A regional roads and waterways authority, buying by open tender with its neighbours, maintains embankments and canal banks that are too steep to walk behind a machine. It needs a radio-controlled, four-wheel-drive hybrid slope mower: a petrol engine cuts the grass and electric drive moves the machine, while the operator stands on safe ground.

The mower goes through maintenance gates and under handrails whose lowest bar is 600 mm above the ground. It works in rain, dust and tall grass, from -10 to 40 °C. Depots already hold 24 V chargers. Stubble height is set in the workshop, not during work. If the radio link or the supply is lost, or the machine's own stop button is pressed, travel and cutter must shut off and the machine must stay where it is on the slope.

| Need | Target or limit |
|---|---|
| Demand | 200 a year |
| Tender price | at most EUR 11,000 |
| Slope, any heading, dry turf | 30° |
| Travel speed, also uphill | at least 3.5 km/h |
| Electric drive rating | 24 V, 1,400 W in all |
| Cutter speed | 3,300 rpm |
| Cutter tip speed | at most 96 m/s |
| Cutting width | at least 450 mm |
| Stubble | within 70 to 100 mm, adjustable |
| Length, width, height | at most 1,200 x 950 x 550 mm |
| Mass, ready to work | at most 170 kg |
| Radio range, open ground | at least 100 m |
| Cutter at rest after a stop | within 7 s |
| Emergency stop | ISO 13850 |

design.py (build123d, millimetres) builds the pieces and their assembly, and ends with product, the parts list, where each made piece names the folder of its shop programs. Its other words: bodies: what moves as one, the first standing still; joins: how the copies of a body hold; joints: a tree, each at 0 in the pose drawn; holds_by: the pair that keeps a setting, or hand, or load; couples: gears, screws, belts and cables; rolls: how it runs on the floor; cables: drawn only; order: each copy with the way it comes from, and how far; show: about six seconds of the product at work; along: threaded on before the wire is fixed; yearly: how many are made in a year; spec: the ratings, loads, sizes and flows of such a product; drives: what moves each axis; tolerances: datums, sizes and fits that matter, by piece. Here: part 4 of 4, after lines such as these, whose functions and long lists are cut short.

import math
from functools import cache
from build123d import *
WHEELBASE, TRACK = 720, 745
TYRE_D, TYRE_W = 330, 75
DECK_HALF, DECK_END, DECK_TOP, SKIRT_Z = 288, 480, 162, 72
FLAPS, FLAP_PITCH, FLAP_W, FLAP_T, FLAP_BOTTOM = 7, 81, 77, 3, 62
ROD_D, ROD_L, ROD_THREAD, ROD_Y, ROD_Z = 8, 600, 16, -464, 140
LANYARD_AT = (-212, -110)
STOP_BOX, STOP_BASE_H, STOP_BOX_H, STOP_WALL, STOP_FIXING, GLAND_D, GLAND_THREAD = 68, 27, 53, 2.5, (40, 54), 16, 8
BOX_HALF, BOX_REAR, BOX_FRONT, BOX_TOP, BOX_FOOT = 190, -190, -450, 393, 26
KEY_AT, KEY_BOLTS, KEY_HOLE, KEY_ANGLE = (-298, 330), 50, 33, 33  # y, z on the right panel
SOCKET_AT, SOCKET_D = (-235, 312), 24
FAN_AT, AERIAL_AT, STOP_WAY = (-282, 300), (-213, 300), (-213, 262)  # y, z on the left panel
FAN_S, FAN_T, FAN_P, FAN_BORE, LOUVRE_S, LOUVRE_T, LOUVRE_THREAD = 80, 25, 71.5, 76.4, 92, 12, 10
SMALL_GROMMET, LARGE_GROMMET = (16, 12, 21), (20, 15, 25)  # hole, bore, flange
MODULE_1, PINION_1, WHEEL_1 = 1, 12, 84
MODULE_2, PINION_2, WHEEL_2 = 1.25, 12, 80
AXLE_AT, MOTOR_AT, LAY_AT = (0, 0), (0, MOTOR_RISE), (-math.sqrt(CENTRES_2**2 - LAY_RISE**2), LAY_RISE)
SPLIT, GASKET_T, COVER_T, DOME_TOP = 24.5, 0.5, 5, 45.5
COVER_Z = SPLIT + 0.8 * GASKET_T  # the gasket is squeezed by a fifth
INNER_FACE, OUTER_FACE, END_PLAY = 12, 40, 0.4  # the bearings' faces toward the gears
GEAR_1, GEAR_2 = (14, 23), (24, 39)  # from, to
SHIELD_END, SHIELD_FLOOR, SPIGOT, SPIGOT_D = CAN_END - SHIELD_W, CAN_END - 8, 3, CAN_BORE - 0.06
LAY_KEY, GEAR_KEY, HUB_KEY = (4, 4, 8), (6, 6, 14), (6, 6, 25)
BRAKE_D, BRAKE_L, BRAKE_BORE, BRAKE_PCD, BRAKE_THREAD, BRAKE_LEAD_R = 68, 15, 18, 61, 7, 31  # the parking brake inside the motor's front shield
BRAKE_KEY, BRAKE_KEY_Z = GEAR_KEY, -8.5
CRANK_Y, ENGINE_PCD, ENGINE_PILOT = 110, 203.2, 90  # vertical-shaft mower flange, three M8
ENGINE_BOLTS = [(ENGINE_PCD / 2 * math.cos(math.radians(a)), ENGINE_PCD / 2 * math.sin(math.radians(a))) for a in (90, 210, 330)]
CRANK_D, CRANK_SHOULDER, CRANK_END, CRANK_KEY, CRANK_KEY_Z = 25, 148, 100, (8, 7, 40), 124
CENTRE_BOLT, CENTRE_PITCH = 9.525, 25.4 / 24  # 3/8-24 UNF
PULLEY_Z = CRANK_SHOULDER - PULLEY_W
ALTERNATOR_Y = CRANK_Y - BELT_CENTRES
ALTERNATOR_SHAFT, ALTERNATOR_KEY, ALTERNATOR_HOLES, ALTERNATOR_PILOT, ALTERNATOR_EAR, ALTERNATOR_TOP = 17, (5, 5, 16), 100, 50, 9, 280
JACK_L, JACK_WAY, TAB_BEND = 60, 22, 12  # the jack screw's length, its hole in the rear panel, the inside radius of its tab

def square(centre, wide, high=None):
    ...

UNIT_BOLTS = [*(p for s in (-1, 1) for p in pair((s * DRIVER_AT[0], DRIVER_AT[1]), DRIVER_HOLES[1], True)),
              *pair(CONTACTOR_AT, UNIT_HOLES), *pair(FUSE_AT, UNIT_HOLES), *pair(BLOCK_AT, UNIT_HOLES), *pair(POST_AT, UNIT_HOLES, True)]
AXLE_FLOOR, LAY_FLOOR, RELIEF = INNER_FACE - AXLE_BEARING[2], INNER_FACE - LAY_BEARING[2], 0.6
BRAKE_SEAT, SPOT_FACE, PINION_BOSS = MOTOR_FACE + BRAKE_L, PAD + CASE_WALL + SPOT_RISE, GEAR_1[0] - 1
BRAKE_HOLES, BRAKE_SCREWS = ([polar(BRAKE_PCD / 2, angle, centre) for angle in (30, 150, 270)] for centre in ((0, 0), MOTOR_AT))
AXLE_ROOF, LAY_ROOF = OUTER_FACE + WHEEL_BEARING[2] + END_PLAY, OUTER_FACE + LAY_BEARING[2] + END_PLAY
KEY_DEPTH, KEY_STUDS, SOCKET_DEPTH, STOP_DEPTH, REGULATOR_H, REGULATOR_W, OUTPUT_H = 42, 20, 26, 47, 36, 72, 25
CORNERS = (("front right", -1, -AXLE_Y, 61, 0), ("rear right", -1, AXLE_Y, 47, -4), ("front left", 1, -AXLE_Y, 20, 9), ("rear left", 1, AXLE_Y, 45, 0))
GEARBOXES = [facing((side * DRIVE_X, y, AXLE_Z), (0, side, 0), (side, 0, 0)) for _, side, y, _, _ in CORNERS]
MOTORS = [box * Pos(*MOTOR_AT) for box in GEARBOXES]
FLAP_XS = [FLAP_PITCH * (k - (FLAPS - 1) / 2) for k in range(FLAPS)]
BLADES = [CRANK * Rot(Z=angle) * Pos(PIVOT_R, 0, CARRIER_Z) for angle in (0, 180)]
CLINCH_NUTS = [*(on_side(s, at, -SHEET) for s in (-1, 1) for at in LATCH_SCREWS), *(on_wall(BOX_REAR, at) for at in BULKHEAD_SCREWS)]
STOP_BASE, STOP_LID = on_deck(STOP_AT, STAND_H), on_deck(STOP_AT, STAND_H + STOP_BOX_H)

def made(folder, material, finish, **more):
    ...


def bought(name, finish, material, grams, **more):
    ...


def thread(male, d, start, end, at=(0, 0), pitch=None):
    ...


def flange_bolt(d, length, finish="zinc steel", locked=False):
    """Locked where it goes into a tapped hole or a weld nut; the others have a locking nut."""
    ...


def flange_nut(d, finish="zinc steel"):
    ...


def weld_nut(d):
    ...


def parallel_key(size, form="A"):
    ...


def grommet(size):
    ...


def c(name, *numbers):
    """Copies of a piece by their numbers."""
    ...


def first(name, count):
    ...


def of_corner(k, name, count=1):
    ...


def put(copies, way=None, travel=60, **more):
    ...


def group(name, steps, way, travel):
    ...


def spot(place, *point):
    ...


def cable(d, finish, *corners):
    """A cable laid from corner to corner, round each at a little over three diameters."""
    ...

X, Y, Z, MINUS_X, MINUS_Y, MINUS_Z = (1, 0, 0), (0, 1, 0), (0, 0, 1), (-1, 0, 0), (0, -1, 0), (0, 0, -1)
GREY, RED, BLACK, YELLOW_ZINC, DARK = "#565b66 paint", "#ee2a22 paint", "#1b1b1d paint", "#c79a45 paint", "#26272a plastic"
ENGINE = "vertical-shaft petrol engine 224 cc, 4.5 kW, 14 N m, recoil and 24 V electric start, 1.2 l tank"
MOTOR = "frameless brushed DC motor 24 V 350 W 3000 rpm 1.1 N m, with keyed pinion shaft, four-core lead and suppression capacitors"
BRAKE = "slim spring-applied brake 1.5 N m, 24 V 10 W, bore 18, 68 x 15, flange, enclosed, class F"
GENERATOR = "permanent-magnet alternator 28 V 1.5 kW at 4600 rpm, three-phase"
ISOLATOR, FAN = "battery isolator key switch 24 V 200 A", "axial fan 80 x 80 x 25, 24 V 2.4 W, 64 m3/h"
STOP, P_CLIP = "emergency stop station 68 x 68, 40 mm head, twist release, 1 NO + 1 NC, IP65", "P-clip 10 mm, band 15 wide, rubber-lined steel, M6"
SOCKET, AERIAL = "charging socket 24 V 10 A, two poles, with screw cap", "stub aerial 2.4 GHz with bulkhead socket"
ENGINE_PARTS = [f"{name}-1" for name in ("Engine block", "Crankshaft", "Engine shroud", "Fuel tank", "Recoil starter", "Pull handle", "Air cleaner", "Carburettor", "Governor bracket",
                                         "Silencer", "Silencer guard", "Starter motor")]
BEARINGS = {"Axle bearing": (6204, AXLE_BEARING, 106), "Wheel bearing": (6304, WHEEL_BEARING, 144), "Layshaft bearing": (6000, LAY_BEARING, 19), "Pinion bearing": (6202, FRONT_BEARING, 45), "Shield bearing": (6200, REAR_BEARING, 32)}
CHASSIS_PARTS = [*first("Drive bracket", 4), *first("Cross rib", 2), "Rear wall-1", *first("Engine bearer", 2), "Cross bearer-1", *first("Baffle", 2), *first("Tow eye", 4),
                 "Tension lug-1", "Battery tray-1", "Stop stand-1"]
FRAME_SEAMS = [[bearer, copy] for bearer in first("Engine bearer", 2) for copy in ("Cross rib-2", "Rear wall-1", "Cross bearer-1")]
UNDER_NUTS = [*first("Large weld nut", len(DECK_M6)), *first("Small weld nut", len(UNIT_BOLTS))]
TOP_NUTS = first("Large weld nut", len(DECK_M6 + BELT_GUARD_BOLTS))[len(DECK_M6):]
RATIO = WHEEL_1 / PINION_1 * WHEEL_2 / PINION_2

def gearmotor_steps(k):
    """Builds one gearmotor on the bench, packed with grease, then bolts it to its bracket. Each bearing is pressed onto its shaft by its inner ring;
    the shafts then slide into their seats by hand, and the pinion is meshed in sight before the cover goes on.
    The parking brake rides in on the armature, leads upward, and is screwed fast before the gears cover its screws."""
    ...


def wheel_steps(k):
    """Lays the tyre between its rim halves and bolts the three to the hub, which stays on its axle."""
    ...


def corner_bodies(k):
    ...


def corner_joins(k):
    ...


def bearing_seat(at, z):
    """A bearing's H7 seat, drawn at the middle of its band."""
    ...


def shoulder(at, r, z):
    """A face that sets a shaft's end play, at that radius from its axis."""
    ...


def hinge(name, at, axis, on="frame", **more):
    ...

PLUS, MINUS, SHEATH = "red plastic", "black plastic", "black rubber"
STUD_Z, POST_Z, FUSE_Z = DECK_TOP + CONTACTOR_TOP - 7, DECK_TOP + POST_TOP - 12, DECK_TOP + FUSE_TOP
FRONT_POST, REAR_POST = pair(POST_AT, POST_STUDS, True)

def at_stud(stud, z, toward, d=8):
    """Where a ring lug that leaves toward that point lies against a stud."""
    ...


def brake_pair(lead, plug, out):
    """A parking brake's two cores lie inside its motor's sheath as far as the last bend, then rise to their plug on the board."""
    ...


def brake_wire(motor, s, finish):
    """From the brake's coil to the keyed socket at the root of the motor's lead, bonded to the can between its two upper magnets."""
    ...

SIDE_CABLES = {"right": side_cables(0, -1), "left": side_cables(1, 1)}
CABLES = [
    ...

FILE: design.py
    cable(3, MINUS, (SOCKET_DEPTH - BOX_HALF, SOCKET_AT[0] + 4, SOCKET_AT[1]), (-110, SOCKET_AT[0] + 4, SOCKET_AT[1]), (30, -290, 250), at_stud(FRONT_POST, POST_Z + 9, (30, -290))),
    cable(4, SHEATH, (-BOX_HALF - 34, SOCKET_AT[0] + 19, SOCKET_AT[1] + 12), (-BOX_HALF - 34, -185, 318), (-222, -125, 245), (*LANYARD_AT, 205), (*LANYARD_AT, DECK_TOP + 6.6)),  # the cap's lanyard
    *(brake_pair(lead, f"{end} {side} parking", out) for side, leads in SIDE_CABLES.items() for lead, (end, out) in zip(leads, (("front", 48), ("rear", 26)))),
    *(brake_wire(motor, s, finish) for motor in MOTORS for s, finish in ((-1, PLUS), (1, MINUS))),
]

product = {
    "name": "Radio-controlled four-wheel-drive slope mower",
    "yearly": 200,
    "pieces": {
        "Deck": made("deck", "mild steel S235", GREY),
        "Drive bracket": made("drive_bracket", "mild steel S235", GREY),
        "Cross rib": made("cross_rib", "mild steel S235", GREY),
        "Rear wall": made("rear_wall", "mild steel S235", GREY),
        "Engine bearer": made("engine_bearer", "mild steel S235", GREY),
        "Cross bearer": made("cross_bearer", "mild steel S235", GREY),
        "Stop stand": made("stop_stand", "mild steel S235", GREY),
        "Tow eye": made("tow_eye", "mild steel S235", GREY),
        "Baffle": made("baffle", "mild steel S235", GREY),
        "Tension lug": made("tension_lug", "mild steel S235", GREY),
        "Battery tray": made("battery_tray", "steel DC01", GREY),
        "Flap": made("flap", "mild steel S235", "#38383a paint"),
        "Flap tube": made("flap_tube", "mild steel S235", "#38383a paint"),
        "Flap rod": made("flap_rod", "alloy steel 42CrMo4", "zinc steel"),
        "Rear guard": made("rear_guard", "rubber EPDM", "black rubber"),
        "Guard strip": made("guard_strip", "mild steel S235", "zinc steel"),
        "Hood": made("hood", "steel DC01", RED),
        "Control box": made("control_box", "steel DC01", BLACK),
        "Rear panel": made("rear_panel", "steel DC01", RED),
        "Battery pad": made("battery_pad", "foam", "black rubber"),
        "Battery cushion": made("battery_cushion", "foam", "black rubber"),
        "Battery strap": made("battery_strap", "steel DC01", BLACK),
        "Control board": made("control_board", "FR4", "green plastic"),
        "Gear housing": made("gear_housing", "aluminium A356", "aluminium"),
        "Gear cover": made("gear_cover", "aluminium A356", "aluminium"),
        "Gasket": made("gasket", "rubber NBR", "black rubber"),
        "End shield": made("end_shield", "aluminium 6061-T6", "aluminium"),
        "Axle": made("axle", "alloy steel 42CrMo4", "bright steel"),
        "Layshaft": made("layshaft", "case-hardening steel 16MnCr5", "bright steel"),
        "First gear": made("first_gear", "alloy steel 42CrMo4", "bright steel"),
        "Final gear": made("final_gear", "case-hardening steel 16MnCr5", "bright steel"),
        "Hub": made("hub", "steel C45", "#45484f paint"),
        "Axle washer": made("axle_washer", "structural steel S355", "zinc steel"),
        "Rim half": made("rim_half", "steel DC01", "#111113 paint"),
        "Engine pulley": made("engine_pulley", "steel C45", "zinc steel"),
        "Alternator pulley": made("alternator_pulley", "steel C45", "zinc steel"),
        "Blade adapter": made("blade_adapter", "steel C45", "zinc steel"),
        "Height spacer": made("height_spacer", "mild steel S235", "zinc steel"),
        "Blade carrier": made("blade_carrier", "structural steel S355", BLACK),
        "Blade": made("blade", "wear steel 450 HB", BLACK),
        "Blade bush": made("blade_bush", "alloy steel 42CrMo4", "zinc steel"),
        "Crank washer": made("crank_washer", "structural steel S355", "zinc steel"),
        "Alternator plate": made("alternator_plate", "mild steel S235", "zinc steel"),
        "Belt guard": made("belt_guard", "steel DC01", GREY),

        "Tyre": bought("solid rubber lug tyre 13 x 3, with clamping bead for a split rim", "#343332 rubber", "rubber NR", 3200),
        "Motor stator": bought(MOTOR, BLACK, "steel with ferrite magnets", 760),
        "Motor armature": bought(MOTOR, "bright steel", "steel", 1050),
        "Armature winding": bought(MOTOR, "copper", "copper", 350),
        "Brush card": bought(MOTOR, DARK, "PA6-GF30 with carbon brushes", 45),
        "Lead boot": bought(MOTOR, "black rubber", "rubber EPDM", 3),
        "Parking brake body": bought(BRAKE, "zinc steel", "mild steel S235", 270, threads=[thread(False, 3, 0, -BRAKE_THREAD, at) for at in BRAKE_HOLES]),
        "Parking brake rotor": bought(BRAKE, "blackened steel", "steel hub, disc with linings", 36),
        "Wave washer": bought("wave spring washer for bearing 6200, 29.6 x 24.7 x 0.4, 45 N", "bright steel", "spring steel", 0.7, flexible=True),
        **{f"{name} {ring} ring": bought("sealed ball bearing {}-2RS, {} x {} x {}".format(number, *size), "bright steel", "bearing steel 100Cr6", round(share * grams))
           for name, (number, size, grams) in BEARINGS.items() for ring, share in (("outer", 0.7), ("inner", 0.3))},
        "Shaft seal": bought("rotary shaft seal 30 x 42 x 7, type AS, nbr", "black rubber", "rubber", 10),
        "Layshaft key": parallel_key(LAY_KEY), "Gear key": parallel_key(GEAR_KEY), "Hub key": parallel_key(HUB_KEY, "B"),
        "Crank key": parallel_key(CRANK_KEY), "Alternator key": parallel_key(ALTERNATOR_KEY), "Brake key": parallel_key(BRAKE_KEY),
        "Engine block": bought(ENGINE, "#8d99a3 paint", "aluminium", 9300, threads=[thread(False, 8, DECK_TOP, DECK_TOP + 24, at) for at in ENGINE_BOLTS]),
        "Crankshaft": bought(ENGINE, "bright steel", "steel", 1300, threads=[thread(False, CENTRE_BOLT, CRANK_END, CRANK_END + 35, pitch=CENTRE_PITCH)]),
        "Engine shroud": bought(ENGINE, DARK, "PP, over the iron flywheel", 3000),
        "Fuel tank": bought(ENGINE, DARK, "HDPE", 1300),
        "Recoil starter": bought(ENGINE, DARK, "steel", 650),
        "Pull handle": bought(ENGINE, DARK, "PP", 35),
        "Air cleaner": bought(ENGINE, DARK, "PP", 400),
        "Carburettor": bought(ENGINE, BLACK, "zinc", 300),
        "Governor bracket": bought(ENGINE, "#6f7d88 paint", "zinc steel", 80),
        "Silencer": bought(ENGINE, "blackened steel", "steel", 1100),
        "Silencer guard": bought(ENGINE, "zinc steel", "zinc steel", 280),
        "Starter motor": bought(ENGINE, BLACK, "steel", 1400),
        "Alternator": bought(GENERATOR, "aluminium", "aluminium", 3450),
        "Alternator rotor": bought(GENERATOR, "bright steel", "steel", 1270, threads=[thread(False, 8, PULLEY_Z + 1, PULLEY_Z + 18)]),
        "V-belt": bought("cogged V-belt AX, 13 x 8, inside length 710", "black rubber", "rubber", 78, flexible=True),
        "Battery": bought("sealed lead-acid traction battery 12 V 12 Ah, 151 x 98 x 95, M5 screw terminals", DARK, "ABS", 3900),
        "Motor driver": bought("two-channel brushed motor driver 24 V, 2 x 32 A, 64 A peak, adjustable current limit, coated", "aluminium", "aluminium", 280),
        "Contactor": bought("DC contactor 24 V 200 A", DARK, "PA6-GF30", 300),
        "Brake relay": bought("twin changeover relay, sealed, 2 x 70 A, coils 24 V 2 x 1.8 W", DARK, "PA6-GF30", 110),
        "Main fuse": bought("fuse holder with M6 studs and MIDI fuse 125 A", DARK, "PA6-GF30", 55),
        "Fuse block": bought("fuse block, two separate ways, with blade fuses 10 A and 7.5 A", DARK, "PA6-GF30", 35),
        "Minus post": bought("insulated terminal post, two linked M8 studs, 250 A", DARK, "PA6-GF30", 95),
        "Regulator": bought("three-phase synchronous rectifier and float regulator 27.4 V 60 A, current eased to nothing from 4480 down to 4200 alternator rpm, potted", "aluminium", "aluminium", 450),
        "Receiver": bought("radio receiver 2.4 GHz, six channels, with failsafe, 5 V", DARK, "ABS", 18),
        "Aerial": bought(AERIAL, DARK, "TPU", 8, threads=[thread(True, 6, 0, -12, pitch=0.75)]),
        "Aerial nut": bought(AERIAL, "brass", "brass", 1.5, threads=[thread(False, 6, 0, 3, pitch=0.75)]),
        "Fan frame": bought(FAN, "black plastic", "pbt, glass-filled", 50),
        "Fan rotor": bought(FAN, "dark grey plastic", "pbt, glass-filled", 30),
        "Filter louvre": bought("louvre with filter mat for an 80 mm fan, IP54, M4 inserts", "black plastic", "ABS", 45,
                                threads=[thread(False, 4, 0, LOUVRE_THREAD, at) for at in square((0, 0), FAN_P)]),
        "Isolator": bought(ISOLATOR, "black plastic", "PA6-GF30", 95),
        "Isolator collar": bought(ISOLATOR, "#8b8d92 plastic", "PA6", 7),
        "Isolator key": bought(ISOLATOR, "#ff3a24 plastic", "PA6", 18),
        "Charging socket": bought(SOCKET, DARK, "PA6", 55, threads=[thread(True, SOCKET_D, 0, -14, pitch=1.5)]),
        "Socket nut": bought(SOCKET, "black plastic", "PA6", 2, threads=[thread(False, SOCKET_D, 0, 4, pitch=1.5)]),
        "Emergency stop box": bought(STOP, "grey plastic", "abs", 45, threads=[
            {"male": False, "d": GLAND_D, "pitch": 1.5, "from": [0, s * STOP_BOX / 2, STOP_BASE_H / 2], "to": [0, s * (STOP_BOX / 2 - GLAND_THREAD), STOP_BASE_H / 2]} for s in (-1, 1)]),
        "Emergency stop lid": bought(STOP, "yellow plastic", "abs", 30),
        "Emergency stop body": bought(STOP, "black plastic", "pa6", 14, threads=[thread(True, 22, -13, -0.5, pitch=1.5)]),
        "Emergency stop button": bought(STOP, "red plastic", "pa6", 14),
        "Emergency stop nut": bought(STOP, "grey plastic", "pa6", 4, threads=[thread(False, 22, -STOP_WALL - 6, -STOP_WALL, pitch=1.5)]),
        "Emergency stop contacts": bought(STOP, "grey plastic", "pa6", 28),
        "Hood latch": bought("toggle latch 50 x 22, strip hook, zinc steel, 300 N", "zinc steel", "zinc steel", 16),
        "Small grommet": grommet(SMALL_GROMMET), "Large grommet": grommet(LARGE_GROMMET),
        "P-clip band": bought(P_CLIP, BLACK, "zinc steel", 9.3), "P-clip liner": bought(P_CLIP, "black rubber", "rubber", 1.5),

        "Dowel": {"bought": "ISO2338 5x12"}, "Standoff": {"bought": "STANDOFF M3x10"}, "Clinch nut": {"bought": "CLINCH M4"}, "Cable gland": {"bought": "GLAND M16"},
        "Large weld nut": weld_nut(6), "Small weld nut": weld_nut(5),
        "Axle nut": {"bought": "ISO7040 M16"}, "Blade nut": {"bought": "ISO7040 M10"}, "Rod nut": {"bought": "ISO7040 M8"}, "Rear guard nut": {"bought": "ISO7040 M6"},
        "Blade screw": {"bought": "ISO10642 M10x30"}, "Jack screw": {"bought": f"ISO4017 M8x{JACK_L}"}, "Jack nut": {"bought": "ISO4032 M8"},
        # The screws down to the centre bolt go in with medium thread lock, which also seals the tie bolts' and brake screws' holes into the gearbox.
        "Cover screw": {"bought": "ISO4762 M5x16"}, "Tie bolt": {"bought": "ISO4762 M5x80"}, "Brake screw": {"bought": "ISO4762 M3x12"}, "Pulley bolt": {"bought": "ISO7380 M8x20"},
        "Brush card screw": {"bought": "ISO7045 M4x6"}, "Latch screw": {"bought": "ISO7045 M4x8"}, "Receiver screw": {"bought": "ISO7045 M4x10"},
        "Stop box screw": {"bought": "ISO7045 M4x8"}, "Relay screw": {"bought": "ISO7045 M4x10"}, "Louvre screw": {"bought": "ISO7045 M4x10"},
        "Fan screw": {"bought": "ISO7045 M4x35"}, "Board screw": {"bought": "ISO7045 M3x6"}, "Clip screw": {"bought": "ISO7380 M6x12"},
        "Centre bolt": bought("hex bolt 3/8-24 UNF x 1 1/2, grade 8, zinc plated", "zinc steel", "steel, class 10.9", 29, threads=[thread(True, CENTRE_BOLT, 0, -38.1, pitch=CENTRE_PITCH)]),
        "Pulley washer": bought("thick washer DIN 6340 M8, 23 x 4, hardened, zinc flake", "zinc steel", "steel C45", 11),
        "Wheel bolt": flange_bolt(10, 20, YELLOW_ZINC, True),
        "Upper drive bolt": flange_bolt(8, 20, YELLOW_ZINC, True), "Lower drive bolt": flange_bolt(8, 25, YELLOW_ZINC, True), "Hood bolt": flange_bolt(6, 12, YELLOW_ZINC, True),
        **{name: flange_bolt(8, 25, locked=True) for name in ("Engine bolt", "Carrier bolt")},
        **{name: flange_bolt(6, 16, locked=True) for name in ("Alternator bolt", "Strap bolt")},
        **{name: flange_bolt(6, 12, locked=True) for name in ("Belt guard bolt", "Panel bolt", "Lanyard bolt")},
        "Slide bolt": flange_bolt(8, 25), "Slide nut": flange_nut(8), "Rear guard bolt": flange_bolt(6, 20),
        "Unit bolt": flange_bolt(5, 16, locked=True), "Regulator bolt": flange_bolt(5, 16), "Isolator bolt": flange_bolt(5, 16),
        "Regulator nut": flange_nut(5), "Isolator nut": flange_nut(5),
    },
    "bodies": {
        "frame": ["Deck-1"],
        **{name: copies for k in range(4) for name, copies in corner_bodies(k).items()},
        "cutter": ["Crankshaft-1", "Crank key-1", "Engine pulley-1", "Blade adapter-1", "Crank washer-1", "Centre bolt-1", "Height spacer-1", "Blade carrier-1",
                   *first("Carrier bolt", 4), *first("Blade bush", 2), *first("Blade screw", 2), *first("Blade nut", 2)],
        **{f"blade {k}": c("Blade", k) for k in (1, 2)},
        "alternator": ["Alternator rotor-1", "Alternator key-1", "Alternator pulley-1", "Pulley washer-1", "Pulley bolt-1"],
        **{f"flap {k}": c("Flap", k) + c("Flap tube", k) for k in range(1, FLAPS + 1)},
        "isolator key": ["Isolator key-1"], "stop button": ["Emergency stop button-1"], "fan": ["Fan rotor-1"],
    },
    "joins": [
        *([copy, "Deck-1", "weld"] for copy in CHASSIS_PARTS),  # MAG fillet welds, in a jig
        *([*seam, "weld"] for seam in FRAME_SEAMS),
        *([copy, "Deck-1", "weld"] for copy in UNDER_NUTS + TOP_NUTS),  # projection welds
        *([f"Flap-{k}", f"Flap tube-{k}", "weld"] for k in range(1, FLAPS + 1)),
        *(join for k in range(4) for join in corner_joins(k)),
        *([copy, "Control box-1", "press"] for copy in first("Standoff", 4) + first("Clinch nut", len(CLINCH_NUTS))),  # self-clinching
        *([copy, "Battery tray-1", "glue"] for copy in ("Battery pad-1", *first("Battery cushion", 4))),  # self-adhesive
        *([copy, "Battery strap-1", "glue"] for copy in c("Battery cushion", 5, 6)),
    ],
    "joints": [
        *(hinge(f"{corner[0]} {body}", spot(box, *at, 0), X) for corner, box in zip(CORNERS, GEARBOXES) for body, at in (("wheel", AXLE_AT), ("layshaft", LAY_AT), ("armature", MOTOR_AT))),
        # The deck is rigid and nothing lifts it: the height spacer sets the cut at 78 or 86 mm
        hinge("cutter", (0, CRANK_Y, DECK_TOP), MINUS_Z),
        *(hinge(f"blade {k + 1}", spot(at, 0, 0, 0), Z, "cutter", slack=True) for k, at in enumerate(BLADES)),
        hinge("alternator", (0, ALTERNATOR_Y, DECK_TOP), MINUS_Z),  # its plate, clamped at mid-slot, slides 20 back to fit the belt and 20 forward to take it up
        *(hinge(f"flap {k + 1}", (x, ROD_Y, ROD_Z), X, slack=True) for k, x in enumerate(FLAP_XS)),
        hinge("isolator key", (-BOX_HALF, *KEY_AT), X, range=[0, 90], holds_by=["Isolator-1", "Isolator key-1"]),  # the bought switch's own detent
        {"name": "stop button", "type": "slide", "on": "frame", "moves": "stop button", "at": spot(STOP_LID, 0, 0, 0), "axis": MINUS_Z, "range": [0, 5],
         "holds_by": ["Emergency stop body-1", "Emergency stop button-1"]},  # the bought switch's own latch
        hinge("fan", (BOX_HALF, *FAN_AT), X),  # turned by its own motor whenever the key is on, so it has no drive of the controller's
    ],
    "couples": [
        *({"follows": f"{corner[0]} layshaft", "drive": f"{corner[0]} wheel", "ratio": -WHEEL_2 / PINION_2, "between": of_corner(k, "Layshaft") + of_corner(k, "Final gear")} for k, corner in enumerate(CORNERS)),
        *({"follows": f"{corner[0]} armature", "drive": f"{corner[0]} layshaft", "ratio": -WHEEL_1 / PINION_1, "between": of_corner(k, "Motor armature") + of_corner(k, "First gear")} for k, corner in enumerate(CORNERS)),
        {"follows": "alternator", "drive": "cutter", "between": ["Alternator pulley-1", "Engine pulley-1"], "belt": "V-belt-1"},
    ],
    "drives": [  # 1.1 N m x 46.7 x 0.92 at each wheel; 3000 rpm gives 4 km/h
        *({"joint": f"{corner[0]} wheel", "by": of_corner(k, "Motor stator") + of_corner(k, "Motor armature"), "rated": 47, "peak": 120, "speed": round(3000 * 6 / RATIO),
           "brake": True} for k, corner in enumerate(CORNERS)),
        {"joint": "cutter", "by": ["Engine block-1", "Crankshaft-1"], "rated": 12, "peak": 14, "speed": 3300 * 6},
    ],
    "rolls": {"along": MINUS_Y, "wheels": [[f"{corner[0]} wheel", f"Tyre-{k + 1}"] for k, corner in enumerate(CORNERS)]},
    # Rails
    #   24 V battery: two 12 V 12 Ah blocks > 125 A fuse > 200 A isolator > the 200 A contactor's live stud; 16 mm2, return to the minus post.
    #   27.4 V charge, 54 A: alternator > three 10 mm2 phases > regulator > 10 mm2 > the stud between fuse and isolator, so the key cuts off battery and alternator alike.
    #     That carries a steady 30 degree climb (about 52 A). It is the blocks' float voltage, at which they limit their own charge current.
    #     While the engine labours, from 3200 down to 3000 rpm, the regulator eases its current to nothing and the blocks carry the drives.
    #   Charging socket, for a 3 A charger: 1.5 mm2 > 10 A blade fuse > the same stud.
    #   24 V drive, 76 A rated, 192 A for 3 s: contactor > 10 mm2 > right and left driver > brake relay > 2 x 2.5 mm2 > motor.
    #     Each channel is set to its motor: 48 A for 3 s, then 19 A, so a stalled wheel harms neither winding nor fuse.
    #   24 V starter, 60 A: live stud > starter solenoid, return to the minus post.
    #   24 V control, 4 A: live stud > 7.5 A blade fuse > the control board's fuse > fan, and through the stop button's NC contact to the coils of
    #     contactor, brake relays, parking brakes, start relay and ignition relay.
    #   24 V parking brakes, 4 x 0.42 A: the board's brake output > a plug each > 2 x 0.5 mm2 in the motor's lead > socket on the brush card > coil.
    #     Full voltage opens them before the motors start, half holds them open, and they close 0.5 s after the sticks come to rest.
    #   5 V, 0.5 A: converter on the board > microcontroller and receiver.
    # Signals: receiver > board (four channels); board > each driver (one servo pulse a side); board > starter solenoid; board > magneto (ignition lead); aerial > receiver.
    # The board measures the bus, and slows a descent while the motors drive it over 29.5 V, so that their windings take the energy and not the blocks.
    # Stop button, key, loss of signal or of supply drop the contactor, which cuts the drives; the brake relays, which short all four motors; and the ignition relay,
    # which earths the magneto. The button's NO contact earths the magneto too, by a lead of its own. All four also cut the parking brakes' coils:
    # the shorted motors slow it, then the springs close the brakes, which hold it on 30 degrees without power. The motors have no encoders.
    "cables": CABLES,
    "order": [
        put(["Deck-1"]), put(UNDER_NUTS, MINUS_Z, 10), put(TOP_NUTS, Z, 10),
        put(c("Drive bracket", 1, 2), MINUS_X, 30), put(c("Drive bracket", 3, 4), X, 30), put([*first("Cross rib", 2), "Rear wall-1"], MINUS_Z, 100),
        put(first("Engine bearer", 2), MINUS_Z, 100), put(["Cross bearer-1"], MINUS_Z, 100), put(first("Baffle", 2), MINUS_Z, 100),
        put(["Tension lug-1", "Battery tray-1", "Stop stand-1", *first("Tow eye", 4)], Z),
        *(step for k in range(1, FLAPS + 1) for step in group(f"welded flap {k}", [put(c("Flap", k)), put(c("Flap tube", k), Z, 20)], MINUS_Z, 90)),
        put(["Flap rod-1"], X, ROD_L), put(["Rod nut-1"], MINUS_X, 20), put(["Rod nut-2"], X, 20),
        put(["Rear guard-1"], MINUS_Z, 110), put(["Guard strip-1"], MINUS_Y, 30), put(first("Rear guard bolt", 5), Y, 25), put(first("Rear guard nut", 5), MINUS_Y, 15),
        *(step for k in range(4) for step in gearmotor_steps(k)),
        put(["Alternator plate-1"], Z), put(first("Slide bolt", 4), Z, 30), put(first("Slide nut", 4), MINUS_Z, 25),
        put(["Alternator-1", "Alternator rotor-1"], Z, 70), put(first("Alternator bolt", 4), Z, 25),
        put(["Rear panel-1"], Z, 60), put(c("Panel bolt", 3, 4, 5), Z, 15), put([*c("Small grommet", 5, 6), "Large grommet-3"], Y, 12),
        *group("jack", [put(["Jack screw-1"]), put(["Jack nut-1"], MINUS_Y, JACK_L)], Y, 55),
        put(ENGINE_PARTS, Z, 120), put(first("Engine bolt", 3), MINUS_Z, 40),
        put(["Crank key-1", "Alternator key-1"], X, 15), put(["Engine pulley-1", "Alternator pulley-1"], MINUS_Z, 80),
        put(["Pulley washer-1"], MINUS_Z, 20), put(["Pulley bolt-1"], MINUS_Z, 25),
        put(["V-belt-1"], in_place="wound"),  # an endless belt, laid into the grooves with the alternator slid back
        put(["Belt guard-1"], MINUS_Z, 90), put(first("Belt guard bolt", 4), MINUS_Z, 20),
        put(["Blade adapter-1"], MINUS_Z, 70), put(["Crank washer-1"], MINUS_Z, 30), put(["Centre bolt-1"], MINUS_Z, 55), put(["Height spacer-1"], MINUS_Z, 40),
        *group("cutter bar", [put(["Blade carrier-1"]), put(first("Blade", 2), MINUS_Z, 20), put(first("Blade bush", 2), MINUS_Z, 20),
                              put(first("Blade screw", 2), MINUS_Z, 35), put(first("Blade nut", 2), Z, 20)], MINUS_Z, 45),
        put(first("Carrier bolt", 4), MINUS_Z, 30),
        put([*first("Motor driver", 2), "Contactor-1", "Main fuse-1", "Fuse block-1", "Minus post-1"], Z), put(first("Unit bolt", len(UNIT_BOLTS)), Z, 20),
        *group("control box", [
            put(["Control box-1"]), put(first("Standoff", 4) + first("Clinch nut", len(CLINCH_NUTS))[4:], Y, 15), put(c("Clinch nut", 1, 2), X, 10), put(c("Clinch nut", 3, 4), MINUS_X, 10),
            put(["Small grommet-1"], MINUS_X, 12), put(c("Small grommet", 2, 7), X, 12), put([*c("Small grommet", 3, 4), *first("Large grommet", 2)], MINUS_Y, 12),
            put(["Control board-1", "Receiver-1", *first("Brake relay", 2)], MINUS_Y, 40), put(["Regulator-1", "Filter louvre-2"], Y, 20), put(first("Regulator bolt", 2), Y, 20),
            put([*first("Board screw", 4), *first("Receiver screw", 2), *first("Relay screw", 4), *first("Louvre screw", 4), *first("Regulator nut", 2)], MINUS_Y, 20),
            put(["Filter louvre-1"], X, 20), put(["Fan frame-1", "Fan rotor-1"], MINUS_X, 40), put(first("Fan screw", 4), MINUS_X, 40),
            put(["Isolator-1", "Isolator collar-1", "Isolator key-1"], MINUS_X), put(first("Isolator bolt", 2), MINUS_X, 20), put(first("Isolator nut", 2), X, 15),
            put(["Charging socket-1"], MINUS_X, 35), put(["Socket nut-1"], X, 30),
            put(["Aerial-1"], X, 20), put(["Aerial nut-1"], MINUS_X, 15)], Z, 260),
        put(c("Panel bolt", 1, 2), Z, 15),
        put(["Battery pad-1"], Z, 40), put(c("Battery cushion", 1, 2), Y, 10), put(c("Battery cushion", 3, 4), MINUS_Y, 10), put(["Battery-1"], Z, 240), put(["Battery-2"], Z, 240),
        *group("lined strap", [put(["Battery strap-1"]), put(c("Battery cushion", 5), X, 10), put(c("Battery cushion", 6), MINUS_X, 10)], Z, 240), put(first("Strap bolt", 2), Z, 20),
        put(["Emergency stop box-1"], Z, 20), put(first("Stop box screw", 2), Z, 35), put(["Cable gland-1"], MINUS_Y, 15), put(["Cable gland-2"], Y, 15),
        *group("stop lid", [put(["Emergency stop lid-1"]), put(["Emergency stop body-1", "Emergency stop button-1"], Z, 25), put(["Emergency stop nut-1"], MINUS_Z, 30),
                            put(["Emergency stop contacts-1"], MINUS_Z, 30)], Z, 40),
        *(put(c("P-clip band", k) + c("P-clip liner", k), Z, 20) for k in range(1, 5)), put([*first("Clip screw", 4), "Lanyard bolt-1"], Z, 15),
        *(step for k in range(4) for step in wheel_steps(k)),
        put(["Hood-1"], Z, 260), put(["Hood bolt-1"], Z, 20),
        put(["Hood latch-1"], MINUS_X, 20), put(["Hood latch-2"], X, 20), put(c("Latch screw", 1, 2), MINUS_X, 12), put(c("Latch screw", 3, 4), X, 12),
    ],
    "show": [
        {"move": {"cutter": 720, "fan": 720}, "seconds": 1},
        {"move": {"roll": 200, "cutter": 1440, "fan": 1440, **{f"flap {k}": 25 for k in range(1, FLAPS + 1)}}, "seconds": 0.6, "steady": True},
        {"move": {"roll": 1100, "cutter": 4320, "fan": 4320}, "seconds": 2.2, "steady": True},
        {"move": {"roll": 0, "cutter": 7200, "fan": 7200, **{f"flap {k}": 0 for k in range(1, FLAPS + 1)}}, "seconds": 2.4, "steady": True},
    ],
    "tolerances": {
        "Gear housing": {"general": "ISO 2768-mK", "datums": [[-15, -55, SPLIT], [0, 0, INNER_FACE - 4]], "features": [
            bearing_seat(AXLE_AT, INNER_FACE - 4), bearing_seat(LAY_AT, INNER_FACE - 4), bearing_seat(MOTOR_AT, BRAKE_SEAT + 4), shoulder(AXLE_AT, 22, AXLE_FLOOR), shoulder(LAY_AT, 12, LAY_FLOOR)]},
        "Gear cover": {"general": "ISO 2768-mK", "datums": [[-15, -55, COVER_Z], [0, 0, OUTER_FACE + 4]], "features": [
            bearing_seat(AXLE_AT, OUTER_FACE + 4), bearing_seat(LAY_AT, OUTER_FACE + 4), shoulder(AXLE_AT, 22, AXLE_ROOF), shoulder(LAY_AT, 12, LAY_ROOF)]},
        "Axle": {"general": "ISO 2768-mK", "datums": [[-11.5, 0, INNER_FACE]], "features": [shoulder((0, 0), 12, GEAR_2[0])]},
        "Final gear": {"general": "ISO 2768-mK", "datums": [[-13, 0, GEAR_2[0]]], "features": [shoulder((0, 0), 13, OUTER_FACE)]},
        "Layshaft": {"general": "ISO 2768-mK", "datums": [[-5.4, 0, INNER_FACE]], "features": [shoulder((0, 0), 5.4, OUTER_FACE)]},
        "End shield": {"general": "ISO 2768-mK", "features": [bearing_seat((0, 0), SHIELD_FLOOR - 4)]},
    },
    "spec": {
        "grams": 150000,
        "size": [TRACK + TYRE_W, WHEELBASE + TYRE_D, None],
        "volts": 24, "watts": 1400, "use": "vehicle, outdoor", "rpm": 3300,  # the watts are the four wheel motors'
    },
}
